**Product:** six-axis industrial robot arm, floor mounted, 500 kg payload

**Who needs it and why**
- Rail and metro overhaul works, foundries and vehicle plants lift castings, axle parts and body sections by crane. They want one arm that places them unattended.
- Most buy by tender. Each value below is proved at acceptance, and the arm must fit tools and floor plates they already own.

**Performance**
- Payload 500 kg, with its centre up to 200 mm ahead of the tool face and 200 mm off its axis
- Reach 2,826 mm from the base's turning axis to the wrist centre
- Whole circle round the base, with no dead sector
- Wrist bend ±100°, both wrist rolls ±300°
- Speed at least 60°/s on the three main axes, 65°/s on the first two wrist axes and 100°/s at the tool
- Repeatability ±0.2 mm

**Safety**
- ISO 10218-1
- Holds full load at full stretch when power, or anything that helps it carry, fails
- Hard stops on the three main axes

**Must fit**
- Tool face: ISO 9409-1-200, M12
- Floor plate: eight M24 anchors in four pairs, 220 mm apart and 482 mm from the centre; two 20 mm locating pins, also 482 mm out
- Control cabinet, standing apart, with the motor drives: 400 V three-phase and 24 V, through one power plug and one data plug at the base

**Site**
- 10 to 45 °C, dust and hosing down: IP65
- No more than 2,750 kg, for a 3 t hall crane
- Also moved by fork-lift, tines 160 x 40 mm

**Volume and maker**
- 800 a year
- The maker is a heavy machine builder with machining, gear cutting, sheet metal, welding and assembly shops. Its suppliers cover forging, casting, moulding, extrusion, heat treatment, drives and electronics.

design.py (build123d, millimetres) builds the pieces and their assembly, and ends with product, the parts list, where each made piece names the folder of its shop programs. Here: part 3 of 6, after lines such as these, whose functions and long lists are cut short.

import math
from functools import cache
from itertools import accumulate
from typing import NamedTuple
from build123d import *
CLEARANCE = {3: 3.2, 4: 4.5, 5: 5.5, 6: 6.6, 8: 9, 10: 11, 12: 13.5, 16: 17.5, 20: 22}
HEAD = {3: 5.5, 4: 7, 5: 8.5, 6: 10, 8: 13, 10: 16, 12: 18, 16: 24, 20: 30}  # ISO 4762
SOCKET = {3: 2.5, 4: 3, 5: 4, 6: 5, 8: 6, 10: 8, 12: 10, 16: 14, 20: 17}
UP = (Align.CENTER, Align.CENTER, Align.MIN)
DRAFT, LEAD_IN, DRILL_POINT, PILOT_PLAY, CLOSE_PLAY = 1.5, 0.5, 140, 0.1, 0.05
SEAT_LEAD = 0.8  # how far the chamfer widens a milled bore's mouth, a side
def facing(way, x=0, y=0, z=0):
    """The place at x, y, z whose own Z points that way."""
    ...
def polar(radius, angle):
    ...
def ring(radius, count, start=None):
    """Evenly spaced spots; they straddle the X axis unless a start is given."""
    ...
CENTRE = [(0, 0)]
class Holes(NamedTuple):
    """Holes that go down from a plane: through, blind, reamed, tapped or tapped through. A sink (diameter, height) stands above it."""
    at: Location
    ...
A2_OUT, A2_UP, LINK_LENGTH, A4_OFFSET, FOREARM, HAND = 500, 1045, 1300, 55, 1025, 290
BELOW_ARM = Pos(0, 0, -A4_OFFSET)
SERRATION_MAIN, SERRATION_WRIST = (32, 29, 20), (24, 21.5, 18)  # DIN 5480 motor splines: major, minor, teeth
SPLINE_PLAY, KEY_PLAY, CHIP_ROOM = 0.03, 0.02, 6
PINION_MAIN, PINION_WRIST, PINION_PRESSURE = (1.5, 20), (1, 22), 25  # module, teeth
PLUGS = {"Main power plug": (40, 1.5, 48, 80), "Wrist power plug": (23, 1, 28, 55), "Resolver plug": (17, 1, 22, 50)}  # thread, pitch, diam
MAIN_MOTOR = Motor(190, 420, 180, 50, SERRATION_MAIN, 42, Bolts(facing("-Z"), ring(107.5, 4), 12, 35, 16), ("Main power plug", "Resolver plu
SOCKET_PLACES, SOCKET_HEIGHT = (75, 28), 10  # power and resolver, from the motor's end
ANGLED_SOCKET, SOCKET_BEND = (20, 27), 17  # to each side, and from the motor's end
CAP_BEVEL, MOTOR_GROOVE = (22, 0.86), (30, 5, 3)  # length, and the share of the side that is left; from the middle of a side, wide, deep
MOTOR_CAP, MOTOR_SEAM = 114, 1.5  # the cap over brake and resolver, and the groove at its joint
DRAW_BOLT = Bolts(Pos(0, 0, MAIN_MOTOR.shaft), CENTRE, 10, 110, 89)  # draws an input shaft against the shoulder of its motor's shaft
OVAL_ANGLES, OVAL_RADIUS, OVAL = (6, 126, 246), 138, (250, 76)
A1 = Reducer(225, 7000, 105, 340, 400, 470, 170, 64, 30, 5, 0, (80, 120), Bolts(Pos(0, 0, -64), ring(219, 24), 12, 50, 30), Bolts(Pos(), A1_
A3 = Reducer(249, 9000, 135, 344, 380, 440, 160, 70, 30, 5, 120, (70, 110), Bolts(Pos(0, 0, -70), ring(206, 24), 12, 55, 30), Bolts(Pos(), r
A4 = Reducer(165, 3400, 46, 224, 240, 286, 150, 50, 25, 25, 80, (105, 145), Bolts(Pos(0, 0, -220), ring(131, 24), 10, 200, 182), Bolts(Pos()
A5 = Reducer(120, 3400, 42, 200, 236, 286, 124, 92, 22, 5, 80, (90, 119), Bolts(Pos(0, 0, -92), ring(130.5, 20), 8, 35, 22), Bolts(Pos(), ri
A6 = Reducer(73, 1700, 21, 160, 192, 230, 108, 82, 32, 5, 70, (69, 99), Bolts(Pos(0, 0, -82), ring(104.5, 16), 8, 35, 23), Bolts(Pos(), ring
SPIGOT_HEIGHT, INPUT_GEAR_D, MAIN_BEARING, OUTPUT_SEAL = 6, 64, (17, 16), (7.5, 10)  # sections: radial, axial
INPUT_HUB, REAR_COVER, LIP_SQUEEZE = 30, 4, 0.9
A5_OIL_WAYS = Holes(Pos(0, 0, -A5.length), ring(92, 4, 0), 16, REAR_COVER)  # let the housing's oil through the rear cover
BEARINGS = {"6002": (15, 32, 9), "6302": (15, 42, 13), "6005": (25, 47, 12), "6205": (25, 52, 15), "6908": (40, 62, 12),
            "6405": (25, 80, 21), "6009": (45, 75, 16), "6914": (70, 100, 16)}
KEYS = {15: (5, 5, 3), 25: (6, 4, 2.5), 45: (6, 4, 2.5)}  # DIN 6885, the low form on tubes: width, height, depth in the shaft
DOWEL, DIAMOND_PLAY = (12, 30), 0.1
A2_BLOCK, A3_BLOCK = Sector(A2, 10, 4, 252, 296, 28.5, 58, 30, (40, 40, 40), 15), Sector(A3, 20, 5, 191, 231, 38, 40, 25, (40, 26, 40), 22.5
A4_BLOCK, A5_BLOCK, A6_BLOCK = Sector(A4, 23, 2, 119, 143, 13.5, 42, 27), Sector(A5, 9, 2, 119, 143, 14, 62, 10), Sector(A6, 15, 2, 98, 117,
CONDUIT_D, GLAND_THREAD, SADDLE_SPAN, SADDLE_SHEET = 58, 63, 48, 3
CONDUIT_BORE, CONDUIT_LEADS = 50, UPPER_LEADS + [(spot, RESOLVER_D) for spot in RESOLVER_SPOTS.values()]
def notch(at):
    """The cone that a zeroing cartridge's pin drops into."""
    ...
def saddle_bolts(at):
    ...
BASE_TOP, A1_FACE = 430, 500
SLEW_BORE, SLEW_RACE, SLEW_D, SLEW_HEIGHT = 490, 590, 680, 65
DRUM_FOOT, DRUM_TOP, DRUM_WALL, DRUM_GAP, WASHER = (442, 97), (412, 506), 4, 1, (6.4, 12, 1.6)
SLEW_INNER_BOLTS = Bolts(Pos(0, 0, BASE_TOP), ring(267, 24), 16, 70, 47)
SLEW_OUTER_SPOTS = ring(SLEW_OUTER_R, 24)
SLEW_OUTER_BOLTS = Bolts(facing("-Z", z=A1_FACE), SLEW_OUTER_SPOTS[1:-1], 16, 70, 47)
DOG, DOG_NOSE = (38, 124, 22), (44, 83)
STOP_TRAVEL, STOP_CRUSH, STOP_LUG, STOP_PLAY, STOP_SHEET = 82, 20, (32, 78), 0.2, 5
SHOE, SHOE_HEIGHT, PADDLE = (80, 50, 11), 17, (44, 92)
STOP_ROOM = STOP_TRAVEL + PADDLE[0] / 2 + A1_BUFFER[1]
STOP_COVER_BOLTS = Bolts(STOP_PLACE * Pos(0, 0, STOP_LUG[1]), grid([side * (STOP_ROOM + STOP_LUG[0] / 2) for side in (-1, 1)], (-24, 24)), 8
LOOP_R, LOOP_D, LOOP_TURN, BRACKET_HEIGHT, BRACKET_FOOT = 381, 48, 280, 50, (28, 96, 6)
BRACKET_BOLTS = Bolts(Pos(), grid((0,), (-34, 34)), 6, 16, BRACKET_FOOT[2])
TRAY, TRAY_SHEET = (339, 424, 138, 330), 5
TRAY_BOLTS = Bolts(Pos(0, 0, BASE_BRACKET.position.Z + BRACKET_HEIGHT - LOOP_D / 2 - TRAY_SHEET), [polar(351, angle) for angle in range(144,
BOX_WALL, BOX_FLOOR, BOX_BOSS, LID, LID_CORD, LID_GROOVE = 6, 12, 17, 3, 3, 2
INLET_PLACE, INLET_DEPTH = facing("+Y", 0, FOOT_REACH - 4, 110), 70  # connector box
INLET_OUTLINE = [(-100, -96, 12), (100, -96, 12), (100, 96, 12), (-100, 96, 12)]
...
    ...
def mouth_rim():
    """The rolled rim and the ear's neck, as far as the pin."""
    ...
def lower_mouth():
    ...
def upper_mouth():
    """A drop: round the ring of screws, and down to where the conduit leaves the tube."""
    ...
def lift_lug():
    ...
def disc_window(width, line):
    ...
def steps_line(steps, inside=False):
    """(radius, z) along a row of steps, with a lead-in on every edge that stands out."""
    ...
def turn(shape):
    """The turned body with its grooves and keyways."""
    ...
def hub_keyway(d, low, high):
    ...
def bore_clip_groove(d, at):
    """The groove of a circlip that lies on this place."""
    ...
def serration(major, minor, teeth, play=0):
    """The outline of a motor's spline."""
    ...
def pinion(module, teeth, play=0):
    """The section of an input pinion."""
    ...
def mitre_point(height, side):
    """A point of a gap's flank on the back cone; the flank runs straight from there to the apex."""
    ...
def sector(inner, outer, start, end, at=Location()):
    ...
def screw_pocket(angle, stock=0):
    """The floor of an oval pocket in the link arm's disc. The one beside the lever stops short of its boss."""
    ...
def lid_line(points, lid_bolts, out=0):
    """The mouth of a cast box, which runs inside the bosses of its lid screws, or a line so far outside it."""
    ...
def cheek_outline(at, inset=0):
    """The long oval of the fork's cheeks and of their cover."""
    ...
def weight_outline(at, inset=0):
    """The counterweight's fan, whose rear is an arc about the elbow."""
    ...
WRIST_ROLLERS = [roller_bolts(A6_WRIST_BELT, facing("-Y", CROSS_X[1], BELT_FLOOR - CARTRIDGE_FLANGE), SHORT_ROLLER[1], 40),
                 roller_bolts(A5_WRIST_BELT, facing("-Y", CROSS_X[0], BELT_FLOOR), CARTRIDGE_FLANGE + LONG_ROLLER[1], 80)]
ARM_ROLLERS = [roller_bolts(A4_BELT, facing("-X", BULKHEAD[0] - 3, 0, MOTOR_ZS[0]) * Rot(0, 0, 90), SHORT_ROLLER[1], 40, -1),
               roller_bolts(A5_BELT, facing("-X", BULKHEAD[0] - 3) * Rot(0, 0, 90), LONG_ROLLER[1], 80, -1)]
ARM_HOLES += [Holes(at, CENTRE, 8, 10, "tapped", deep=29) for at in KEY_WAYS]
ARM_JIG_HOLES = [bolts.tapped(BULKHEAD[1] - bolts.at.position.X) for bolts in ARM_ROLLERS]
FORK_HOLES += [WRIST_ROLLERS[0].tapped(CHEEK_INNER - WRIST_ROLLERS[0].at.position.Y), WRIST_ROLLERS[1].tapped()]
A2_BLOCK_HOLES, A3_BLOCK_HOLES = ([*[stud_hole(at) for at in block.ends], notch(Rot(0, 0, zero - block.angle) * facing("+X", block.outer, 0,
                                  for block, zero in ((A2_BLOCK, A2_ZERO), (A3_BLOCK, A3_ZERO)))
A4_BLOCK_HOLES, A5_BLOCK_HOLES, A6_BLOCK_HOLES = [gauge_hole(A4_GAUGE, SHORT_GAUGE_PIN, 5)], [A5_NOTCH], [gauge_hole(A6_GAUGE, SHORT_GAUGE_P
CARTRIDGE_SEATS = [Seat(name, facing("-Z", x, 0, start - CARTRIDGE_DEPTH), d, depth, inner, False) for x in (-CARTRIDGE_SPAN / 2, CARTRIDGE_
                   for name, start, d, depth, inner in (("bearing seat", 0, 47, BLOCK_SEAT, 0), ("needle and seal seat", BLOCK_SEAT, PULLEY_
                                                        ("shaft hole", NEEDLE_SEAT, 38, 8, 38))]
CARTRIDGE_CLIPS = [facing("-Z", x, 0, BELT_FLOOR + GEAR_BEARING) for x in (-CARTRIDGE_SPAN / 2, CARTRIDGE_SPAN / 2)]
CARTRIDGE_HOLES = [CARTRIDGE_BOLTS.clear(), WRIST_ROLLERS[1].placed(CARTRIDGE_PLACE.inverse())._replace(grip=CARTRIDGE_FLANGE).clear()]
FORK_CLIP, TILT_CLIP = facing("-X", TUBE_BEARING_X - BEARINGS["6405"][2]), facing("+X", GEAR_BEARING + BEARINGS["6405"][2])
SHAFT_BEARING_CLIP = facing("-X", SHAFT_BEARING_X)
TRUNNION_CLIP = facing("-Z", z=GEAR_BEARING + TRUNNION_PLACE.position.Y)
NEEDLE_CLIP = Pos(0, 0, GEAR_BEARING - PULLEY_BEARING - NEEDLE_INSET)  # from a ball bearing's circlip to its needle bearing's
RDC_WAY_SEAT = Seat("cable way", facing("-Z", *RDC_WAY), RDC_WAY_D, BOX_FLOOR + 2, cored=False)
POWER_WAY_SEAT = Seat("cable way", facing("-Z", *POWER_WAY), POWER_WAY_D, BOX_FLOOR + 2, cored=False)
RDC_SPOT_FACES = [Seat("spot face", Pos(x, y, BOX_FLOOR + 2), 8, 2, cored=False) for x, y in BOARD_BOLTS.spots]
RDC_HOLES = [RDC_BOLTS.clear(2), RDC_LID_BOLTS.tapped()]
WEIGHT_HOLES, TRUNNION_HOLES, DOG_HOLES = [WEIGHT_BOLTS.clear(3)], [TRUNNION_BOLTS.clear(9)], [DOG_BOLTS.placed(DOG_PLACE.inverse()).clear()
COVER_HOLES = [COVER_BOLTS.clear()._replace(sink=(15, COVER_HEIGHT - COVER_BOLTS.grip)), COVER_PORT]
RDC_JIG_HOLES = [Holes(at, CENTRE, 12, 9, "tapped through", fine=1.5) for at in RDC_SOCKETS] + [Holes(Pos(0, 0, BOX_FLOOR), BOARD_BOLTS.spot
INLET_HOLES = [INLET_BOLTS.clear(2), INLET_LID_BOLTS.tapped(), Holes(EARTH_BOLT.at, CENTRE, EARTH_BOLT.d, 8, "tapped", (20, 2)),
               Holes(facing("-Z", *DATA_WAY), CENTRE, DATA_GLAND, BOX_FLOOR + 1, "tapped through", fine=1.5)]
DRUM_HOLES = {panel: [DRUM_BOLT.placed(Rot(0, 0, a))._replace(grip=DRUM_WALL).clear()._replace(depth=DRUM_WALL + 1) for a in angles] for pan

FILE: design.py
def make_link_arm(stock=0):
    low, high, across, face = facing("+Y"), facing("+Y", z=LINK_LENGTH), facing("+X", -400), LINK_FACE + stock
    with BuildPart() as part:
        add(link_tube())
        extrude(upper_mouth(), 200, dir=(0, -1, 0), mode=Mode.SUBTRACT)
        fillet([edge for edge in part.edges(Select.LAST).sort_by(Axis.X) if edge.center().Y < HEAD_FLOOR - 5 and edge.geom_type != GeomType.LINE], UPPER_LIP)
        add(link_tube(LINK_WALL), mode=Mode.SUBTRACT)
        slab(LINK_INNER_CUT, across, 800, mode=Mode.SUBTRACT)
        backing = Solid.extrude(outline([(y - 24, *rest) for y, *rest in LINK_INNER_CUT[:6]] + LINK_INNER_CUT[5::-1], across), (800, 0, 0))
        add(backing & link_tube(LINK_WALL / 2))  # closes the tube where it is cut back for the joints
        spin([(0, face), (222, face), (222, LINK_FACE - 4), (244, DISC_BACK, 8), (SKIRT_R, DISC_BACK), (SKIRT_R, SKIRT_END), (DISC_R, SKIRT_END), (DISC_R, DISC_FRONT, 12), (0, DISC_FRONT)], low)
        extrude(lower_mouth(), 200, dir=(0, -1, 0), mode=Mode.SUBTRACT)
        slab(ROD_ROOM, facing("-Y", y=DISC_FRONT), 200, mode=Mode.SUBTRACT)
        boss(high * Pos(0, 0, face), 352, -10 - stock)
        rim = mouth_rim()
        add(rim)
        ear_root = rim.faces().sort_by_distance((LEVER[0], EAR_Y, LEVER[1]))[0]
        revolve(ear_root.split(Plane.YZ.offset(LEVER[0])), Axis(LEVER_PIN.position, (0, 1, 0)), 180)  # the ear's round end
        boss(LEVER_PIN * Pos(0, 0, stock), LEVER_BOSS, -50 - stock)
        spin([(0, PIN_FACE), (LEVER_BOSS / 2, PIN_FACE), (LEVER_FOOT / 2, DISC_FRONT), (0, DISC_FRONT)], facing("+Y", LEVER[0], 0, LEVER[1]))
        boss(LEVER_PIN * KEEPER_PLACE * Pos(0, 0, -stock), LEVER_BOSS - 4, 12 + stock)
        add(lift_lug())
        slab(oblong(96, 74, 8, 0, 25), LINK_GAUGES[0], -36)
        slab(oblong(30, 50, 5, 0, 11), LINK_GAUGES[1], -41)
        for at, side in zip(A2_LUGS, (-1, 1)):
            (inner, outer), (tip, root), length = A2_LUG
            slab([(inner, side * tip), (outer, side * tip), (outer, side * root), (inner, side * root)], at, length)
        corners = [(at * Pos(side * way * A3_BLOCK.buffer[0] / 2)).position for at, way in zip(A3_LUGS, (1, -1)) for side in (-1, 1)]
        lug_end = LINK_FACE + A3_BLOCK.buffer[1]
        slab([(corner.X, corner.Z) for corner in corners], facing("-Y", y=lug_end), lug_end - HEAD_FLOOR - 2)
        spin([(0, HEAD_CROWN), (HEAD_GROOVE[0] - 3, HEAD_CROWN, 8), (HEAD_GROOVE[0] - 1, HEAD_FLOOR + 1), (0, HEAD_FLOOR + 1)], high)
        for at in LINK_SADDLES:
            slab(oblong(24, 124, 10), at * Pos(0, 0, stock), -62 - stock)
        for at in LINK_PADS:
            slab(oblong(70, 30, 13), at * Pos(0, 0, -20), 20, 10)
        for angle in OVAL_ANGLES:
            extrude(screw_pocket(angle, SPOT_FACE), 60, mode=Mode.SUBTRACT)
        for window in DISC_WINDOWS:
            extrude(disc_window(*window), 45, dir=(0, -1, 0), mode=Mode.SUBTRACT)
        bore(LINK_SEATS + LEVER_SEATS, stock)
        if not stock:
            split(bisect_by=Plane.XY.offset(LINK_LENGTH + HEAD_TIP), keep=Keep.BOTTOM)  # where the runner is milled off
            hoop(2 * HEAD_GROOVE[0], 2 * HEAD_GROOVE[1], HEAD_FLOOR - 1, LINK_FACE - A3.carrier_bolts.grip, high, Mode.SUBTRACT)
            pocket(LEVER_PIN * Pos(0, 0, EAR_FACE + 2), EAR_BORE + 2 * SEAT_LEAD, 2)
            drill(LINK_HOLES + LINK_JIG_HOLES)
    return part.part

def make_arm_housing(stock=0):
    proud, tube_end = Pos(0, 0, stock), ARM_ROWS[-1][0]
    with BuildPart() as part:
        add(flow(ARM_ROWS, "+X"))
        add(flow(ARM_ROWS, "+X", ARM_WALL).split(Plane.YZ.offset(ARM_REAR + 27)), mode=Mode.SUBTRACT)
        boss(facing("+X", tube_end), ARM_D, ARM_FRONT - tube_end + stock)
        slab(oblong(*ARM_MOTOR_PAD, 10), facing("-X", ARM_REAR) * proud, -10 - stock)
        slab(ARM_SHROUD, facing("-Y", y=-150), 23)
        spin([(0, stock), (ELBOW_BOSS_D / 2, stock), (ELBOW_BOSS_D / 2, -45, 30), (205, ARM_NEAR - ELBOW_WALL[1], 20), (0, ARM_NEAR - ELBOW_WALL[1])], ARM_SIDE)
        pocket(ARM_SIDE * Pos(0, 0, -25), A3.body + 6, ELBOW_WALL[0] - ARM_NEAR - 25)
        slab(oblong(BULKHEAD_WIDTH, BULKHEAD_SPAN[1] - BULKHEAD_SPAN[0], 0, 0, sum(BULKHEAD_SPAN) / 2), facing("+X", BULKHEAD[0] - 2), BULKHEAD[1] - BULKHEAD[0] + 2)
        slab(oblong(204, 204, 20), A3_MOTOR * Pos(0, 0, -stock), 36 + stock)
        boss(WEIGHT_PLACE * proud, 56, -50 - stock, WEIGHT_BOLTS.spots)
        boss(ARM_SIDE * proud, HOLDER_BOSS, -44 - stock, HOLDER_BOLTS.spots)
        boss(BELT_PORTS.at * Pos(0, 0, 7), 68, -29, BELT_PORTS.spots)
        for bolts in ARM_ROLLERS:
            boss(bolts.at, ROLLER_BOSS, -4)
        boss(BELT_HATCH * proud, HATCH_D, -20 - stock)
        pocket(BELT_HATCH * proud, HATCH_WAY, 30 + stock)
        boss(Pos(*A3_OIL, A3_OIL_BOSS[1]), A3_OIL_BOSS[0], A3_OIL_BOSS[2] - A3_OIL_BOSS[1])
        boss(BELOW_ARM * facing("+Y", y=ELBOW_WALL[1]), ELBOW_BEARING_BOSS, ELBOW_BEARING_Y + 2 - ELBOW_WALL[1])
        slab(oblong(*ARM_LUG_SIZE), ARM_LUG * proud, -32 - stock)
        bore(ARM_SEATS, stock)
        if not stock:
            drill(ARM_HOLES + ARM_JIG_HOLES)
    return part.part


def make_counterweight(stock=0):
    with BuildPart() as part:
        extrude(weight_outline(Pos()), WEIGHT_HEIGHT, taper=DRAFT)
        if stock:
            extrude(weight_outline(Pos()), -stock)
        extrude(weight_outline(facing("-Z", z=WEIGHT_HEIGHT), WEIGHT_WALL - 8), WEIGHT_HEIGHT - WEIGHT_PLATE, taper=DRAFT, mode=Mode.SUBTRACT)
        slab([(0, WEIGHT_PLATE), (WEIGHT_RAMP, WEIGHT_PLATE, 100), (-620, WEIGHT_HEIGHT - 4, 300), (-800, WEIGHT_HEIGHT - 4), (-800, 400), (0, 400)],
             facing("-Y", y=400), 800, mode=Mode.SUBTRACT)  # the guard wall falls toward the arm
        slab(oblong(600, 700, 0, WEIGHT_PAD[0] - 300), Pos(0, 0, WEIGHT_PAD[1]), -10, mode=Mode.SUBTRACT)  # only the pad bears on the arm
        for window in WEIGHT_WINDOWS:
            slab(window, facing("-Z", z=WEIGHT_PLATE), WEIGHT_PLATE + stock, DRAFT, Mode.SUBTRACT)
        slab(oblong(*WEIGHT_FIELD, WEIGHT_FIELD_X), facing("-Z", z=WEIGHT_PAD[1]), WEIGHT_PAD[1], 10)
        if not stock:
            drill(WEIGHT_HOLES)
    return part.part


def make_wrist_housing():
    with BuildPart() as part:
        turn(WRIST_HOUSING)
        drill(WRIST_HOUSING_HOLES)
    return part.part


def make_wrist_fork(stock=0):
    with BuildPart() as part:
        add(flow(FORK_ROWS, "+X", ruled=True))
        boss(facing("+X", A4_FACE - stock), FORK_NECK_D, FORK_ROWS[0][0] - A4_FACE + stock)
        slab(FAR_PAD, A5_PLACE * Pos(0, 0, stock), -55 - stock)
        for at in (facing("+X", FORK_THROAT), *THROAT_SLOPES):  # room for the tilting housing
            slab(oblong(400, 400, 0), at, 100, mode=Mode.SUBTRACT)
        extrude(cheek_outline(facing("-Y", y=CHEEK_INNER)), CHEEK_INNER - COVER_FACE + stock)
        extrude(cheek_outline(facing("-Y", y=BELT_FLOOR - 3), CHEEK_RIM), 60, mode=Mode.SUBTRACT)  # belt room
        boss(facing("-Y", y=BELT_FLOOR), 122, 8)
        boss(WRIST_ROLLERS[0].at * Pos(0, 0, stock), ROLLER_BOSS, -8 - stock)
        boss(facing("+X", FORK_THROAT), *THROAT_BOSS)
        slab(FORK_ROOM, facing("+Y", y=FORK_ROOM_FLOOR), A5_FACE - FORK_ROOM_FLOOR + 20, mode=Mode.SUBTRACT)  # gear room
        for section in FORK_CORINGS:
            spin(section, facing("+X"), Mode.SUBTRACT)
        for near, far in FORK_POCKET_YS:
            slab(FORK_POCKET, facing("+Y", y=near), far - near, mode=Mode.SUBTRACT)
        with BuildSketch(Plane(CARTRIDGE_PLACE * Pos(0, 0, stock))):
            SlotCenterToCenter(CARTRIDGE_SPAN, CARTRIDGE_D + PILOT_PLAY - 2 * stock)
        extrude(amount=BELT_FLOOR - FORK_ROOM_FLOOR - stock, mode=Mode.SUBTRACT)
        bore(FORK_SEATS, stock)
        if not stock:
            slab(CARTRIDGE_RECESS, CARTRIDGE_PLACE, 4, mode=Mode.SUBTRACT)
            bore_clip_groove(80, FORK_CLIP)
            bore_clip_groove(32, SHAFT_BEARING_CLIP)
            drill(FORK_HOLES + FORK_JIG_HOLES)
    return part.part


def make_fork_cheek(stock=0):
    # the far cheek is screwed on, so that its inner face can be milled
    with BuildPart() as part:
        extrude(cheek_outline(Pos()), FAR_CHEEK, taper=2)
        fillet(part.edges().group_by(Axis.Z)[-1], 7)
        if stock:
            extrude(cheek_outline(Pos()), -stock)
        else:
            bore(CHEEK_SEATS)
            drill(CHEEK_HOLES)
    return part.part


def make_wrist_cover(stock=0):
    with BuildPart() as part:
        extrude(cheek_outline(Pos()), COVER_HEIGHT, taper=4)
        fillet(part.edges().group_by(Axis.Z)[-1], 28)
        if stock:
            extrude(cheek_outline(Pos()), -stock)
        extrude(cheek_outline(Pos(0, 0, -4), CHEEK_RIM), COVER_HEIGHT - COVER_WALL + 4, taper=2, mode=Mode.SUBTRACT)
        fillet(part.faces().filter_by(Plane.XY).sort_by(Axis.Z)[-2].edges(), 14)
        boss(COVER_PORT.at * Pos(0, 0, -12), 50, 9)
        if not stock:
            drill(COVER_HOLES)
    return part.part


def make_tilting_housing(stock=0):
    axis, seat, tip = facing("+Y"), A5_FACE - A5.seat + stock, A6_FACE - A6.seat + stock
    with BuildPart() as part:
        spin([*NOSE_BLEND, (NOSE_D / 2, tip), (0, tip)], facing("+X"))
        split(bisect_by=Plane(facing("+Y", y=BARREL_NEAR)))
        spin([(0, BARREL_NEAR), (BARREL_D / 2, BARREL_NEAR, 34), (BARREL_D / 2, seat), (0, seat)], axis)
        boss(facing("+Y", y=seat), BARREL_D + 6, 40, mode=Mode.SUBTRACT)  # room for the reducer's flange
        spin([(0, -76), (80, -76, 6), (84, -94, 6), (114, -94, 18), (114, 60), (0, 60)], axis, Mode.SUBTRACT)  # gear room
        slab(NOSE_CORING, facing("+X", 88), 48, mode=Mode.SUBTRACT)
        boss(facing("+X", 44), 98, 96)
        bore(TILT_SEATS, stock)
        if not stock:
            bore_clip_groove(80, TILT_CLIP)
            drill(TILT_HOLES)
    return part.part


def cast_box(points, depth, lid_bolts, stock):
    """An open box with a groove for its lid's seal and a boss for each screw; the outline is that of its rim."""
    rim = outline(points, Pos(0, 0, depth))
    extrude(-rim, depth + stock, taper=DRAFT)
    if stock:
        extrude(rim, stock)
    extrude(-lid_line(points, lid_bolts).moved(Pos(0, 0, depth + 4)), depth + 3 - BOX_FLOOR, taper=DRAFT, mode=Mode.SUBTRACT)
    if not stock:
        outer, inner = (lid_line(points, lid_bolts, (BOX_WALL + side * LID_CORD) / 2).outer_wire() for side in (1, -1))
        extrude(Pos(0, 0, depth) * Face(outer, [inner]), LID_GROOVE, dir=(0, 0, -1), mode=Mode.SUBTRACT)


def make_converter_box(stock=0):
    with BuildPart() as part:
        cast_box(RDC_OUTLINE, RDC_DEPTH, RDC_LID_BOLTS, stock)
        if not stock:
            bore([RDC_WAY_SEAT, *RDC_SPOT_FACES])
            drill(RDC_HOLES + RDC_JIG_HOLES)
    return part.part


def make_connector_box(stock=0):
    with BuildPart() as part:
        cast_box(INLET_OUTLINE, INLET_DEPTH, INLET_LID_BOLTS, stock)
        if not stock:
            bore([POWER_WAY_SEAT])
            drill(INLET_HOLES)
    return part.part


def cast_prism(face, height, stock):
    """It rises from the parting with draft, and its top edges are round."""
    body = Solid.extrude_taper(Pos(0, 0, -CLAMP_STOCK) * face, (0, 0, height + CLAMP_STOCK), DRAFT)
    body = body.fillet(CLAMP_ROUND, body.faces().sort_by(Axis.Z)[-1].edges())
    add(body if stock else body.split(Plane.XY))


def clamp_half():
    """Half a barrel and its two ears."""
    with BuildSketch() as sketch:
        Circle(CLAMP_D / 2)
        Rectangle(CLAMP_EARS[0], 2 * CLAMP_EARS[1] + CLAMP_GAP)
        split(bisect_by=Plane(facing("+Y", y=CLAMP_GAP / 2)))
        fillet(sketch.vertices(), CLAMP_ROUND + 3)
    return sketch.face()


def clamp_seat(at, stock):
    with Locations(at * Pos(0, 0, -stock)):
        if stock:
            Cone(CLAMP_BORE / 2 - 2 * stock, CLAMP_BORE / 2 - stock, CLAMP_LENGTH + stock, align=UP, mode=Mode.SUBTRACT)
        else:
            Cylinder(CLAMP_BORE / 2, CLAMP_LENGTH, align=UP, mode=Mode.SUBTRACT)


def make_conduit_bracket(stock=0):
    with BuildPart() as part:
        cast_prism(CLAMP_PLACE * Rot(0, 0, 180) * clamp_half(), CLAMP_LENGTH, stock)
        cast_prism(outline(BRACKET_WEB), BRACKET_THICK, stock)
        cast_prism(outline(BRACKET_HORN, CLAMP_PLACE), HORN_HEIGHT, stock)
        clamp_seat(CLAMP_PLACE, stock)
        if not stock:
            drill([*BRACKET_HOLES, CLAMP_THREADS])
    return part.part


def make_clamp_cap(stock=0):
    with BuildPart() as part:
        cast_prism(clamp_half(), CLAMP_LENGTH, stock)
        clamp_seat(Pos(), stock)
        if not stock:
            drill([CLAMP_CAP_HOLES])
    return part.part


def eye_grooves(*ways):
    middle, (width, depth) = sum(EYE_RING), EYE_GROOVE
    for way in ways:
        hoop(middle - width, middle + width, EYE_WIDTH / 2 - depth, EYE_WIDTH / 2, facing(way), Mode.SUBTRACT)


def make_cylinder_eye(stock=0):
    with BuildPart() as part:
        for way in ("+Y", "-Y"):  # drafted both ways from the middle
            with BuildSketch(Plane(facing(way))):
                Circle(REAR_EYE_D / 2)
                Rectangle(EYE_BLOCK[0] + 10, 96, align=(Align.MIN, Align.CENTER))
            extrude(amount=EYE_WIDTH / 2 + stock, taper=DRAFT)
            slab(oblong(EYE_BLOCK[1] - EYE_BLOCK[0] + 4, BLOCK_SIZE[1], 4, sum(EYE_BLOCK) / 2 + 2), facing(way), BLOCK_SIZE[0] / 2, DRAFT)
        if not stock:
            split(bisect_by=Plane.YZ.offset(EYE_BLOCK[1]), keep=Keep.BOTTOM)
            bore(EYE_SEATS)
            bore_clip_groove(PIVOT_RACE_D, PIVOT_CLIP)
            drill(EYE_HOLES)
    return part.part


# ================================================================ milled pieces
def make_stop_dog():
    with BuildPart() as part:
        slab(oblong(DOG[0], DOG[1], 0), Pos(), DOG[2])
        slab(oblong(DOG[0], DOG_NOSE[0], 0), Pos(), DOG_NOSE[1])
        drill(DOG_HOLES)
    return part.part


def sector_block(block, holes):
    with BuildPart() as part:
        extrude(sector(block.inner, block.outer, -block.half, block.half), block.height)
        drill([block.holes, *holes])
        if block.pinned:
            drill([block.dowels(facing("-Z")), block.dowel_ways])
    return part.part


def make_a2_stop_block():
    return sector_block(A2_BLOCK, A2_BLOCK_HOLES)


def make_a3_stop_block():
    return sector_block(A3_BLOCK, A3_BLOCK_HOLES)


def make_a4_gauge_block():
    return sector_block(A4_BLOCK, A4_BLOCK_HOLES)


def make_a5_notch_block():
    return sector_block(A5_BLOCK, A5_BLOCK_HOLES)


def make_a6_gauge_block():
    return sector_block(A6_BLOCK, A6_BLOCK_HOLES)


def paddle_outline():
    return oblong(PADDLE[0], PADDLE[1] + SHOE[1] / 2, 0, 0, (SHOE[1] / 2 - PADDLE[1]) / 2)


def make_stop_slide():
    with BuildPart() as part:
        slab(oblong(*SHOE), Pos(), SHOE_HEIGHT - 2)
        slab(oblong(PADDLE[0], SHOE[1], 0), Pos(), SHOE_HEIGHT)
        slab(paddle_outline(), Pos(0, 0, SHOE_HEIGHT), STOP_LUG[1] - STOP_PLAY - SHOE_HEIGHT)
    return part.part


def make_bearing_block():
    with BuildPart() as part:
        slab(CARTRIDGE_OUTLINE, Pos(), CARTRIDGE_FLANGE)
        with BuildSketch():
            SlotCenterToCenter(CARTRIDGE_SPAN, CARTRIDGE_D)
        extrude(amount=-CARTRIDGE_DEPTH)
        chamfer(part.edges().group_by(Axis.Z)[0], SEAT_LEAD)
        bore(CARTRIDGE_SEATS)
        for at in CARTRIDGE_CLIPS:
            bore_clip_groove(47, at)
            bore_clip_groove(42, at * NEEDLE_CLIP)
        drill(CARTRIDGE_HOLES)
    return part.part


def make_cylinder_head():
    with BuildPart() as part:
        slab(oblong(*BLOCK_SIZE, 6), facing("+X", HEAD_BLOCK[0]), HEAD_BLOCK[1] - HEAD_BLOCK[0])
        boss(facing("+X", HEAD_BLOCK[1]), *HEAD_NOSE)
        bore(HEAD_SEATS)
        hoop(ROD_D, ROD_SEAL[0], 0, ROD_SEAL[1] + 0.5, ROD_SEAL_PLACE, Mode.SUBTRACT)
        drill(HEAD_HOLES)
    return part.part


def make_manifold():
    with BuildPart() as part:
        slab(oblong(MANIFOLD_XS[1] - MANIFOLD_XS[0], MANIFOLD_WIDTH, 0, sum(MANIFOLD_XS) / 2), Pos(0, 0, MANIFOLD_ZS[0]), MANIFOLD_ZS[1] - MANIFOLD_ZS[0])
        drill(MANIFOLD_HOLES)
    return part.part


def make_rod_eye():
    with BuildPart() as part:
        with BuildSketch() as sketch:
            Circle(ROD_EYE_D / 2)
            Rectangle(*ROD_EYE_SHANK, align=(Align.MAX, Align.CENTER))
            fillet(sketch.vertices().filter_by_position(Axis.X, -ROD_EYE_D / 2, 0), 20)
        extrude(amount=EYE_WIDTH / 2, both=True)
        bore([ROD_EYE_SEAT])
        eye_grooves("+Z", "-Z")
        drill(ROD_EYE_HOLES)
    return part.part


# ================================================================ turned pieces
def turned(shape, holes=()):
    with BuildPart() as part:
        turn(shape)
        drill(holes)
    return part.part


def splined(shape, socket=None, teeth=None, holes=()):
    """A shaft with a broached socket for the motor at z = 0, or hobbed teeth on its last step, or both."""
    with BuildPart() as part:
        turn(shape)
        if socket:
            slab(serration(*socket, SPLINE_PLAY), Pos(), shape.inner[0][1] - CHIP_ROOM, mode=Mode.SUBTRACT)
        drill(holes)
        if teeth:
            with BuildSketch(Plane.XY.offset(shape.outer[-2][1])):
                Circle(shape.outer[-1][0])
                add(pinion(*teeth), mode=Mode.SUBTRACT)
            extrude(amount=shape.length, mode=Mode.SUBTRACT)
    return part.part


def main_shaft(shape):
    return splined(shape, SERRATION_MAIN, PINION_MAIN, [Holes(Pos(0, 0, DRAW_SEAT), CENTRE, CLEARANCE[DRAW_BOLT.d], DRAW_SEAT, sink=(DRAW_WAY, shape.length - DRAW_SEAT))])


def make_input_shaft():
    return main_shaft(INPUT_SHAFT)


def make_elbow_input_shaft():
    return main_shaft(ELBOW_SHAFT)


def make_a6_input_shaft():
    return splined(A6_INPUT_SHAFT, teeth=PINION_WRIST)


def make_a4_pulley_shaft():
    return splined(A4_PULLEY_SHAFT, SERRATION_WRIST, holes=[SET_SCREW_HOLE])


def make_a5_pulley_shaft():
    return splined(A5_PULLEY_SHAFT, SERRATION_WRIST, holes=[SET_SCREW_HOLE])


def make_coupling():
    # it floats on the motor's spline, so that the arm's length is free to change
    with BuildPart() as part:
        add(splined(COUPLING, SERRATION_WRIST))
        hub_keyway(15, COUPLING.inner[0][1], COUPLING.length)
    return part.part


def make_a4_drive_tube():
    return turned(A4_TUBE)


def make_a5_drive_tube():
    return turned(A5_TUBE)


def make_a6_drive_shaft():
    return turned(A6_SHAFT)


def make_a5_cross_shaft():
    return turned(A5_CROSS_SHAFT)


def make_a6_cross_shaft():
    return turned(A6_CROSS_SHAFT)


def make_a6_hollow_shaft():
    return turned(A6_HOLLOW_SHAFT)


def make_a5_through_shaft():
    return turned(A5_THROUGH_SHAFT)


def make_spacer_ring():
    return turned(SPACER_RING)


def make_spacer_sleeve():
    return turned(SPACER_SLEEVE)

def pulley_grooves(teeth):
    return ring(pulley_d(teeth) / 2 - PULLEY_GROOVE_SINK, teeth, 0)


def pulley(shape, teeth):
    with BuildPart() as part:
        turn(shape)
        with BuildSketch(mode=Mode.PRIVATE) as toothed:
            Circle(pulley_d(teeth) / 2)
            with PolarLocations(pulley_grooves(teeth)[0][0], teeth):
                Circle(PULLEY_GROOVE / 2, mode=Mode.SUBTRACT)
            fillet(toothed.vertices(), PULLEY_TIP)
        with BuildSketch(Plane.XY.offset(max(shape.outer)[1])):
            Circle(pulley_d(teeth) / 2 + 1)
            add(toothed.sketch, mode=Mode.SUBTRACT)
        extrude(amount=PULLEY_FACE, mode=Mode.SUBTRACT)
        hub_keyway(round(shape.inner[-1][0]), 0, shape.length)
    return part.part


def make_small_pulley():
    return pulley(SMALL_PULLEY, A5_BELT.small)


def make_a4_pulley():
    return pulley(A4_PULLEY, A4_BELT.large)


def make_a5_pulley():
    return pulley(A5_PULLEY, A5_WRIST_BELT.large)


def make_a6_pulley():
    with BuildPart() as part:
        add(pulley(A6_PULLEY, A6_WRIST_BELT.large))
        bore_clip_groove(42, PULLEY_CLIP)
    return part.part


def mitre_blank():
    """(radius, z) of the outside, from the hub's end to the front face; the apex is the origin."""
    tip = mitre_point(MITRE_MODULE, 0)
    return [(MITRE_HUB / 2, -MITRE_END), (MITRE_HUB / 2, -MITRE_BACK), (tip.X, -MITRE_BACK), (tip.X, tip.Z), (-MITRE_FRONT * tip.X / tip.Z, -MITRE_FRONT)]


@cache
def mitre_teeth():
    """The toothed gear, still without its bore."""
    with BuildPart() as part:
        spin(mitre_blank() + [(0, -MITRE_FRONT), (0, -MITRE_END)])
        sections = []
        for share in (0.55, 1.25):
            left, right = ([mitre_point(h * MITRE_MODULE, side) * share for h in (-1.2, -0.8, -0.4, 0, 0.5, 1.1)] for side in (-1, 1))
            sections.append(Wire([Edge.make_spline(left), Edge.make_line(left[-1], right[-1]), Edge.make_spline(right[::-1]), Edge.make_line(right[0], left[0])]))
        with PolarLocations(0, MITRE_TEETH):
            add(Solid.make_loft(sections, True), mode=Mode.SUBTRACT)
    return part.part


def mitre_gear(d):
    with BuildPart() as part:
        add(mitre_teeth())
        spin([(0, -MITRE_END), *[(r, z - MITRE_END) for r, z in steps_line([(d, MITRE_END - MITRE_FRONT)], True)], (0, -MITRE_FRONT)], mode=Mode.SUBTRACT)
        hub_keyway(round(d), -MITRE_END, -MITRE_FRONT)
    return part.part


def make_mitre_gear():
    return mitre_gear(25)


def make_a6_mitre_gear():
    return mitre_gear(HUB15)


def make_trunnion():
    with BuildPart() as part:
        turn(TRUNNION)
        bore_clip_groove(52, TRUNNION_CLIP)
        bore_clip_groove(42, TRUNNION_CLIP * NEEDLE_CLIP)
        drill(TRUNNION_HOLES)
    return part.part


def make_tool_flange():
    return turned(TOOL_FLANGE, [*TOOL_FLANGE_HOLES, FLANGE_NOTCH])


def seal_lead(d, z, way):
    """Takes a slender cone off the upper end of a bore (1) or a rod (-1)."""
    spin([(d / 2, z - SEAL_LEAD[1]), (d / 2 + way * SEAL_LEAD[0], z), (d / 2 - way, z)], mode=Mode.SUBTRACT)


def make_cylinder_tube():
    with BuildPart() as part:
        turn(CYLINDER_TUBE)
        seal_lead(*CYLINDER_TUBE.inner[0], 1)
    return part.part


def make_piston():
    return turned(PISTON)


def make_piston_rod():
    with BuildPart() as part:
        turn(PISTON_ROD)
        seal_lead(*PISTON_ROD.outer[0], -1)
        drill([PISTON_BOLTS.tapped()])
    return part.part


def make_pivot_pin():
    return turned(PIVOT_PIN)


def make_pivot_spacer():
    return turned(PIVOT_SPACER)


def make_lever_pin():
    return turned(EAR_PIN, [PULLER_THREAD])


# ================================================================ sheet pieces
def drum_panel(panel, side=None):
    """Half of the drum, or a quarter that parts round the harness."""
    (r0, z0), (r1, z1) = DRUM_FOOT, DRUM_TOP
    with BuildPart() as part:
        spin([(r0 - DRUM_WALL, z0), (r0, z0), (r1, z1), (r1 - DRUM_WALL, z1)])
        split(bisect_by=Plane(facing("+Y", y=DRUM_GAP / 2)))
        if side:
            split(bisect_by=Plane(facing(side)).offset(DRUM_GAP / 2))
            slab(DRUM_NOTCH, INLET_PLACE, -100, mode=Mode.SUBTRACT)
        drill(DRUM_HOLES[panel])
    return part.part


def make_front_drum_half():
    return drum_panel("front")


def make_left_drum_quarter():
    return drum_panel("left", "+X")


def make_right_drum_quarter():
    return drum_panel("right", "-X")


def plate(points, thickness, *holes):
    """A flat piece with holes (diameter, spots)."""
    with BuildPart() as part:
        slab(points, Pos(), thickness)
        for d, spots in holes:
            boss(Pos(), d, thickness, spots, Mode.SUBTRACT)
    return part.part


def make_converter_lid():
    return plate(RDC_OUTLINE, LID, (CLEARANCE[RDC_LID_BOLTS.d], RDC_LID_BOLTS.spots), (GLAND_THREAD + 0.5, [RDC_WAY]))


def make_connector_panel():
    with BuildPart() as part:
        add(plate(INLET_OUTLINE, LID, (CLEARANCE[INLET_LID_BOLTS.d], INLET_LID_BOLTS.spots), (DATA_THREAD + 0.5, [DATA_WAY])))
        slab(oblong(*POWER_CUTOUT, 3), POWER_PLACE, LID, mode=Mode.SUBTRACT)
        boss(POWER_PLACE, CLEARANCE[POWER_BOLTS.d], LID, POWER_BOLTS.spots, Mode.SUBTRACT)
    return part.part


def make_accumulator_yoke():
    return plate(YOKE_OUTLINE, YOKE_SHEET, (UNION_THREAD[0] + 0.5, BOTTLE_SPOTS), (CLEARANCE[YOKE_BOLTS.d], YOKE_BOLTS.spots), (20, [(0, GALLERY_Z)]))


def make_pipe_guard():
    (front, foot), *_, (rear, _) = GUARD_LINE
    with BuildPart() as part:
        with BuildSketch(Plane.XZ):
            with BuildLine():
                FilletPolyline(*GUARD_LINE, radius=GUARD_BEND + GUARD_SHEET)
                offset(amount=GUARD_SHEET, side=Side.LEFT)
            make_face()
        extrude(amount=GUARD_WIDTH / 2, both=True)
        for side in (-1, 1):
            (half, low, high), edge = GUARD_FOOT, side * GUARD_WIDTH / 2
            slab([(side * half, foot), (edge, foot), (edge, high), (side * half, low)], facing("+X", front), -GUARD_SHEET, mode=Mode.SUBTRACT)
            half, narrow, wide = GUARD_TAIL
            slab([(rear, side * half), (narrow, side * half), (wide, edge), (rear, edge)], Pos(), 300, mode=Mode.SUBTRACT)
        drill([GUARD_BOLTS.clear(), GUARD_TAIL_BOLTS.tapped(GUARD_SHEET)])
    return part.part


def make_accumulator_pipe():
    """From the banjo up, and round to the bottle."""
    with BuildPart() as part:
        with BuildLine(Plane.XZ) as line:
            FilletPolyline((0, 0), (0, PIPE_LEG), (-PIPE_LEG, PIPE_LEG), radius=PIPE_BEND)
        with BuildSketch():
            Circle(PIPE_D / 2)
            Circle(PIPE_D / 2 - PIPE_WALL, mode=Mode.SUBTRACT)
        sweep(path=line.wire())
    return part.part


def make_accumulator_cradle():
    return plate(CRADLE_OUTLINE, CRADLE_SHEET, (TIE_D + 1, [s for s in TIE_SPOTS if s[1] > 0]), (TUBE_D + 1, CENTRE), (BOTTLE_D + 0.4, BOTTLE_SPOTS),
                 (CLEARANCE[GUARD_TAIL_BOLTS.d], GUARD_TAIL_BOLTS.spots))


def make_converter_board():
    return plate(oblong(*BOARD, 0), BOARD_THICK, (CLEARANCE[BOARD_BOLTS.d], BOARD_BOLTS.spots))


def round_cap(d, bolts):
    with BuildPart() as part:
        boss(Pos(), d, LID)
        boss(Pos(), CLEARANCE[bolts.d], LID, bolts.spots, Mode.SUBTRACT)
    return part.part


def make_cheek_cap():
    return round_cap(CAP_D, CAP_BOLTS)


def make_belt_hatch():
    return round_cap(HATCH_D, HATCH_BOLTS)


def make_stop_cover():
    return plate(oblong(2 * (STOP_ROOM + STOP_LUG[0]), 76, 6), STOP_SHEET, (CLEARANCE[STOP_COVER_BOLTS.d], STOP_COVER_BOLTS.spots))


def make_loop_tray():
    with BuildPart() as part:
        extrude(sector(*TRAY), TRAY_SHEET, dir=(0, 0, 1))
        fillet(part.edges().filter_by(Axis.Z), 8)
        boss(Pos(), CLEARANCE[TRAY_BOLTS.d], TRAY_SHEET, TRAY_BOLTS.spots, Mode.SUBTRACT)
    return part.part


def make_pivot_keeper():
    with BuildPart() as part:
        hoop(CLEARANCE[KEEPER_BOLTS.d], KEEPER_D, 0, KEEPER_SHEET)
    return part.part


# ================================================================ bought parts
def spun(points):
    with BuildPart() as part:
        spin(points)
    return part.part


def sleeve(inner, outer, length):
    return spun([(inner / 2, 0), (outer / 2, 0), (outer / 2, length), (inner / 2, length)])


def hexagon(across, low, high, mode=Mode.ADD):
    slab(ring(across / math.sqrt(3), 6, 0), Pos(0, 0, low), high - low, mode=mode)


@cache
def make_cap_screw(d, length):
    with BuildPart() as part:
        spin([(0, -length), (d / 2, -length), (d / 2, 0), (HEAD[d] / 2, 0), (HEAD[d] / 2, 0.9 * d), (HEAD[d] / 2 - 0.1 * d, d), (0, d)])
        hexagon(SOCKET[d], 0.45 * d, d, Mode.SUBTRACT)
    return part.part


def make_set_screw(d):
    with BuildPart() as part:
        boss(Pos(), d, -d)
        hexagon(d / 2, -d / 2, 0, Mode.SUBTRACT)
    return part.part


def make_screw_plug(d, collar, height, key):
    with BuildPart() as part:
        boss(Pos(), d, -12)
        boss(Pos(), collar, height)
        hexagon(key, -3, height, Mode.SUBTRACT)
    return part.part


def make_nut(d, across, height):
    with BuildPart() as part:
        hexagon(across, 0, height)
        boss(Pos(), d, height, mode=Mode.SUBTRACT)
    return part.part


def make_rod(d, length):
    with BuildPart() as part:
        boss(Pos(), d, length)
    return part.part


def make_diamond_pin():
    """Its upper half is relieved toward the other dowel, and bears on two lands 2 wide: it takes up 0.26 either way in their distance."""
    d, length = DOWEL
    head = Pos(0, 0, length / 2 - 1)
    with BuildPart() as part:
        add(make_rod(d, length))
        hoop(d - DIAMOND_PLAY, 2 * d, 0, length, head, Mode.SUBTRACT)
        for side in (-1, 1):
            slab([(x, side * y) for x, y in ((-7, 0.3), (0, 4.5), (7, 0.3), (7, d), (-7, d))], head, length, mode=Mode.SUBTRACT)
    return part.part


def make_key(d, length):
    with BuildPart() as part:
        with BuildSketch():
            SlotOverall(length, KEYS[d][0], rotation=90)
        extrude(amount=KEYS[d][1])
    return part.part


def make_circlip(groove, thick, lug, way=1):
    """For a shaft, or with way -1 for a bore."""
    with BuildPart() as part:
        hoop(*sorted((groove, groove + way * 1.4 * lug)), 0, thick)
        eyes = [polar(groove / 2 + way * lug * 0.55, 180 + side * math.degrees(1.9 * lug / groove)) for side in (-1, 1)]
        boss(Pos(), lug, thick, eyes)
        boss(Pos(), lug / 2, thick, eyes, Mode.SUBTRACT)
        slab(oblong(groove, lug * 0.7, 0, -groove / 2), Pos(), thick, mode=Mode.SUBTRACT)
    return part.part


def make_bearing_ring(name, outer):
    d, outside, width = BEARINGS[name]
    race = d + 0.32 * (outside - d)
    if outer:
        return spun([(race / 2 + 0.03, 0), (outside / 2 - 0.3, 0), (outside / 2, 0.3), (outside / 2, width - 0.3), (outside / 2 - 0.3, width), (race / 2 + 0.03, width)])
    return spun([(d / 2, 0.3), (d / 2 + 0.3, 0), (race / 2, 0), (race / 2, width), (d / 2 + 0.3, width), (d / 2, width - 0.3)])


def make_pivot_ball():
    with BuildPart() as part:
        Sphere(PIVOT_BALL_D / 2)
        hoop(PIN_D, PIVOT_RACE_D, -PIVOT_BALL_WIDTH / 2, PIVOT_BALL_WIDTH / 2, mode=Mode.INTERSECT)
    return part.part


def make_pivot_race():
    with BuildPart() as part:
        Cylinder(PIVOT_RACE_D / 2, PIVOT_RACE_WIDTH)
        chamfer(part.edges().filter_by(GeomType.CIRCLE), 1)
        Sphere(PIVOT_BALL_D / 2 + 0.03, mode=Mode.SUBTRACT)
    return part.part


def make_lip_seal(d, outside, width):
    room = (outside - d) / 2
    return spun([(d / 2 + a * room, b * width) for a, b in ((0.15, 0), (0.94, 0), (1, 0.1), (1, 1), (0.75, 1), (0.75, 0.3), (0.35, 0.3), (0.35, 0.95), (0.15, 0.95), (0, 0.75), (0, 0.65))])


def make_o_ring(d, cord):
    with BuildPart() as part:
        Torus((d + cord) / 2, cord / 2)
    return part.part


def main_bearing_places(unit):
    """The lower faces of a reducer's two main bearings."""
    return -unit.nose - OUTPUT_SEAL[1] - 12 - MAIN_BEARING[1], -unit.length + 6


def make_reducer_case(unit, *stops):
    r, front, top = unit.carrier / 2, -unit.nose, unit.thick - unit.seat
    upper, lower = main_bearing_places(unit)
    with BuildPart() as part:
        hoop(unit.carrier + 2, unit.body, -unit.length, front)
        hoop(unit.body - 2, unit.flange, -unit.seat, top)
        hoop(unit.carrier - 20, unit.carrier + 4, lower + MAIN_BEARING[1], upper)  # ring of pins
        if unit is A5:  # its case turns, and has a rear cover that closes round the input's hub
            hoop(unit.carrier + 2, unit.body, -unit.length - REAR_COVER, -unit.length)
            hoop(INPUT_HUB + 0.2, unit.body, -unit.length - REAR_COVER, -unit.length - 1)
            drill([A5_OIL_WAYS])
        pocket(Pos(0, 0, front), 2 * (r + OUTPUT_SEAL[0]), OUTPUT_SEAL[1])
        drill([unit.case_bolts.clear(top - unit.case_bolts.at.position.Z - unit.case_bolts.grip), *[block.dowels(block.place) for block in stops]])
    return part.part


def make_reducer_carrier(unit):
    r, waist, (first, last) = unit.carrier / 2, unit.carrier / 2 + 0.95 - MAIN_BEARING[0], unit.gear
    upper, lower = main_bearing_places(unit)
    head, foot = upper + MAIN_BEARING[1] + 0.05, lower - 0.05
    with BuildPart() as part:
        spin([(0, 0), (r, 0), (r, head), (waist, head), (waist, foot), (r - 6, foot), (r - 6, -unit.length), (0, -unit.length)])
        if unit.spigot:
            spin([(0, 0), (unit.spigot / 2 - 0.02, 0), (unit.spigot / 2 - 0.02, SPIGOT_HEIGHT - 1), (unit.spigot / 2 - 1, SPIGOT_HEIGHT), (0, SPIGOT_HEIGHT)])
        pocket(Pos(0, 0, 5.1 - first), INPUT_GEAR_D + 0.1, last - first + 5.2)
        if unit is not A1:  # the input comes from behind
            pocket(Pos(0, 0, -last), 56, unit.length)
        if unit is A1 or unit is A4:  # or passes through the output face
            boss(Pos(0, 0, -first), 56, unit.length, mode=Mode.SUBTRACT)
        drill([unit.carrier_bolts.tapped()])
    return part.part


def make_reducer_input(unit, teeth=None, keyed=None):
    first, last = unit.gear
    with BuildPart() as part:
        boss(Pos(0, 0, -last), INPUT_GEAR_D, last - first + 5)
        if unit is A5:
            last = unit.length + REAR_COVER
            boss(Pos(0, 0, -last), INPUT_HUB, last - first)
        if teeth:
            extrude(Pos(0, 0, -last) * pinion(*teeth, 0.04), last - first, dir=(0, 0, 1), mode=Mode.SUBTRACT)
        else:
            pocket(Pos(0, 0, -first), keyed + 0.04, last - first)
            hub_keyway(keyed, -last, -first)
        if unit is A4:
            pocket(Pos(), 36, unit.length)
    return part.part


def make_main_bearing(unit):
    return sleeve(unit.carrier + 2 - 2 * MAIN_BEARING[0], unit.carrier + 2, MAIN_BEARING[1])


def make_output_seal(unit):
    return make_lip_seal(unit.carrier - 2 * LIP_SQUEEZE, unit.carrier + 2 * OUTPUT_SEAL[0], OUTPUT_SEAL[1])


def make_slewing_ring(outer):
    race, lift = SLEW_RACE / 2 + 0.1 * outer, A1_FACE - BASE_TOP - SLEW_HEIGHT
    low, rim = (lift, SLEW_D / 2) if outer else (0, SLEW_BORE / 2)
    with BuildPart() as part:
        spin([(rim, low), (race, low), (race, 25), (race + 10, 35), (race, 45), (race, low + SLEW_HEIGHT), (rim, low + SLEW_HEIGHT)])
        bolts = (SLEW_OUTER_BOLTS._replace(spots=SLEW_OUTER_SPOTS) if outer else SLEW_INNER_BOLTS).placed(Pos(0, 0, -BASE_TOP))
        drill([bolts.clear(SLEW_HEIGHT - bolts.grip)])
        if not outer:
            drill([notch(Rot(0, 0, -90) * Pos(0, A1_GAUGE.position.Y, SLEW_HEIGHT))])
    return part.part


def motor_sockets(motor):
    """Where the power plug and the resolver plug seat."""
    if motor.deck:
        return [Pos(motor.deck + SOCKET_HEIGHT + SOCKET_BEND, side * ANGLED_SOCKET[0], ANGLED_SOCKET[1] + SOCKET_BEND - motor.length) for side in (1, -1)]
    return [facing("+X", motor.side / 2 + SOCKET_HEIGHT, 0, z - motor.length) for z in SOCKET_PLACES]


def motor_bays(motor):
    """From and to along the axis: winding, brake, resolver."""
    return (MOTOR_CAP + 6 - motor.length, -35), (40 - motor.length, 40 + motor.side / 3 - motor.length), (10 - motor.length, 35 - motor.length)


def make_motor_housing(motor):
    half, flute, flange = motor.side / 2, motor.bolts.spots[0][0] - 12, motor.bolts.grip
    winding, brake, resolver = motor_bays(motor)
    quarter = [(half, flute - 4, 3), (flute, flute, 8), (flute - 4, half, 3)]
    with BuildPart() as part:
        slab(oblong(motor.side, motor.side, 16), Pos(), -flange)
        section = [(x * c - y * s, x * s + y * c, r) for c, s in ((1, 0), (0, 1), (-1, 0), (0, -1)) for x, y, r in quarter]
        cap, neck = MOTOR_CAP - motor.length, 1 - MOTOR_SEAM / half
        slab(section, Pos(0, 0, -flange), flange + cap + MOTOR_SEAM)
        slab([(neck * x, neck * y, r) for x, y, r in section], Pos(0, 0, cap), MOTOR_SEAM)
        if motor.deck:
            (bevel, share), (aside, wide, deep) = CAP_BEVEL, MOTOR_GROOVE
            slab(section, Pos(0, 0, cap), 8 + bevel - MOTOR_CAP)
            loft([outline([(k * x, k * y, r) for x, y, r in section], Pos(0, 0, 8 + z - motor.length)) for k, z in ((1, bevel), (share, 0))])
            slab(oblong(half, motor.side, 0, motor.deck + half / 2), Pos(0, 0, cap + MOTOR_SEAM), -MOTOR_CAP, mode=Mode.SUBTRACT)
            with Locations(*[Rot(0, 0, angle) * Pos(half, side * aside, cap) for angle in range(0, 360, 90) for side in (-1, 1)]):
                Box(2 * deep, wide, -cap - flange, align=UP, mode=Mode.SUBTRACT)
        else:
            slab(section, Pos(0, 0, cap), 8 - MOTOR_CAP)
        boss(Pos(0, 0, -motor.length), motor.side * 0.55, 8)
        boss(Pos(), motor.pilot, 4)
        pocket(Pos(0, 0, 4), motor.spline[0] + 3.1, motor.length - 2)
        for (low, high), d in ((winding, 2.5 * flute), (brake, 2.2 * flute), (resolver, 56)):
            pocket(Pos(0, 0, high), d, high - low)
        for at, plug in zip(motor_sockets(motor), motor.plugs):
            d = PLUGS[plug][2]
            if motor.deck:
                revolve(at * Face(Wire.make_circle(d / 2 - 1)), Axis(at.position - (SOCKET_BEND, 0, 0), (0, 1, 0)), 90)
            slab(oblong(d, d, 4), at * facing("+X", -SOCKET_BEND, 0, -SOCKET_BEND) if motor.deck else at, -SOCKET_HEIGHT)
            boss(at, PLUGS[plug][0], 12)
        drill([motor.bolts.clear()])
    return part.part


def make_motor_inside(motor, bay):
    """Stator (0), brake (1) or resolver (2)."""
    flute, shaft = motor.bolts.spots[0][0] - 12, motor.spline[0] + 3
    with BuildPart() as part:
        hoop(*((1.6 * flute + 1.5, 2.5 * flute), (shaft + 1, 2.2 * flute), (shaft + 1, 56))[bay], *motor_bays(motor)[bay])
    return part.part


def make_motor_rotor(motor):
    low, high = motor_bays(motor)[0]
    with BuildPart() as part:
        boss(Pos(0, 0, 6), motor.spline[0] + 3, 2 - motor.length)
        boss(Pos(0, 0, low + 0.2), 1.6 * (motor.bolts.spots[0][0] - 12), high - low - 0.4)
        slab(serration(*motor.spline), Pos(0, 0, 6), motor.shaft - 6)
        if motor is MAIN_MOTOR:
            drill([DRAW_BOLT.tapped()])
    return part.part


def make_motor_plug(name):
    thread, _, d, length = PLUGS[name]
    return spun([(thread / 2, 0), (d / 2, 0), (d / 2, 20), (d / 2 - 1.5, 22), (d / 2 - 1.5, length - 11), (d / 3, length), (0, length), (0, 12), (thread / 2, 12)])


def make_panel_socket(r):
    return spun([(0, -24), (r, -24), (r, 0), (r + 8, 0), (r + 8, 4), (r + 2, 4), (r + 2, 26), (r - 2, 26), (r - 2, 8), (0, 8)])


def make_power_connector():
    with BuildPart() as part:
        slab(oblong(43, 140, 4), Pos(), 4)
        slab(oblong(43, 117, 4), Pos(), 29)
        slab(oblong(36, 110, 2), Pos(0, 0, 12), 17, mode=Mode.SUBTRACT)
        slab(oblong(34, 110, 3), Pos(), -24)
        boss(Pos(), CLEARANCE[POWER_BOLTS.d], 4, POWER_BOLTS.spots, Mode.SUBTRACT)
    return part.part


def make_earth_lug():
    with BuildPart() as part:
        hoop(6.4, 12, 0, EARTH_BOLT.grip)
        slab(oblong(3, 4, 0, -6.8), Pos(), 3)
        boss(facing("-X", -6.5, 0, 5), 7, 14)
    return part.part


def make_cable_gland(thread, d):
    with BuildPart() as part:
        spin([(0, -10), (thread / 2, -10), (thread / 2, 28, 3), (0, 28)])
        hexagon(thread + 4, 0, 5)
        hexagon(thread + 4, 11, 22)
        boss(Pos(0, 0, -10), d, 38, mode=Mode.SUBTRACT)
    return part.part


def make_lid_seal(points, lid_bolts):
    path = lid_line(points, lid_bolts, BOX_WALL / 2).outer_wire()
    with BuildPart() as part:
        with BuildSketch(Plane(path @ 0, z_dir=path % 0)):
            Circle(LID_CORD / 2)
        sweep(path=path)
    return part.part


def make_conduit_gland():
    r, way = CONDUIT_D / 2 + 0.5, CONDUIT_BORE / 2
    return spun([(way, -12), (GLAND_THREAD / 2, -12), (GLAND_THREAD / 2, 0), (37, 0), (37, 16), (34, 20), (r + 2, 20), (r, 8), (r, 3), (way, 3)])


def make_conduit_end():
    """A rubber sleeve over the conduit's end; the clamp squeezes it, and its solid end closes round each lead."""
    r, way = CONDUIT_D / 2, CONDUIT_BORE / 2
    with BuildPart() as part:
        spin([(r, END_SLEEVE[0]), (r + 4, END_SLEEVE[0]), (r + 4, END_SLEEVE[1]), (r + 2, END_SLEEVE[1] + 2), (r + 2, END_PLUG[1], 4), (0, END_PLUG[1]), (0, END_PLUG[0]), (way, END_PLUG[0]), (way, 0), (r, 0)])
        for spot, lead in CONDUIT_LEADS:
            boss(Pos(), lead, END_PLUG[1], [spot], Mode.SUBTRACT)
    return part.part


def make_grommet(d, thick, leads, squeeze=1):
    """Slit to each lead; pressed into its hole, it closes round them."""
    with BuildPart() as part:
        spin([(0, 0), (d / 2 - 1, 0), (d / 2 + squeeze, 3), (d / 2 + squeeze, thick), (d / 2 + 2.8, thick), (d / 2 + 2.8, thick + 2), (0, thick + 2)])
        for spot, lead in leads:
            boss(Pos(), lead, thick + 2, [spot], Mode.SUBTRACT)
    return part.part


def make_standoff():
    with BuildPart() as part:
        hexagon(5.5, 0, BOARD_SPACER)
        boss(Pos(), 3, -5)
        pocket(Pos(0, 0, BOARD_SPACER), 3, 7)
    return part.part


def make_stud_part(thread, depth, d, height):
    """A capped fitting with a hexagon and a threaded stud."""
    with BuildPart() as part:
        boss(Pos(), thread, -depth)
        hexagon(d, 0, 5)
        spin([(0, 5), (d / 2 - 1, 5), (d / 2 - 1, height, 2), (0, height)])
    return part.part


def make_zeroing_cartridge(pin):
    with BuildPart() as part:
        add(make_stud_part(8, 8, 13, 14))
        spin([(0, -pin), (1.5, 1.5 - pin), (1.5, 0), (0, 0)])
    return part.part


def make_buffer(d, length):
    return spun([(0, -8), (4, -8), (4, 0), (d / 2, 0), (d / 2, length, 1.5), (0, length)])


def make_block_buffer(width, height, length):
    with BuildPart() as part:
        slab(oblong(width, height, 3), Pos(), length)
        boss(Pos(), 8, -8)
    return part.part


def make_tension_roller(foot, grip):
    with BuildPart() as part:
        hexagon(ROLLER_FOOT, 0, foot)
        spin([(0, foot), (ROLLER_D / 2, foot, 1), (ROLLER_D / 2, foot + PULLEY_FACE, 1), (0, foot + PULLEY_FACE)], Pos(ROLLER_THROW, 0))
        drill([Holes(Pos(0, 0, grip), CENTRE, 8.4, grip, sink=(15, 6))])
    return part.part


def make_carrier_bracket():
    with BuildPart() as part:
        slab(oblong(*BRACKET_FOOT[:2], 6), Pos(), BRACKET_FOOT[2])
        slab(oblong(BRACKET_FOOT[0], 30, 0), Pos(), BRACKET_HEIGHT)
        boss(facing("+Y", 0, -15, BRACKET_HEIGHT), LOOP_D + 4, 30)
        boss(facing("+Y", 0, -15, BRACKET_HEIGHT), LOOP_D, 30, mode=Mode.SUBTRACT)
        drill([BRACKET_BOLTS.clear()])
    return part.part


def make_saddle():
    r = CONDUIT_D / 2 + 0.5
    with BuildPart() as part:
        with BuildSketch(Plane.YZ):
            Rectangle(2 * SADDLE_SPAN + 24, SADDLE_SHEET, align=(Align.CENTER, Align.MIN))
            SlotCenterToCenter(2 * r, 2 * (r + SADDLE_SHEET), rotation=90)
            SlotCenterToCenter(2 * r, 2 * r, rotation=90, mode=Mode.SUBTRACT)
            Rectangle(200, 100, align=(Align.CENTER, Align.MAX), mode=Mode.SUBTRACT)
        extrude(amount=12, both=True)
        drill([saddle_bolts(Pos()).clear()])
    return part.part
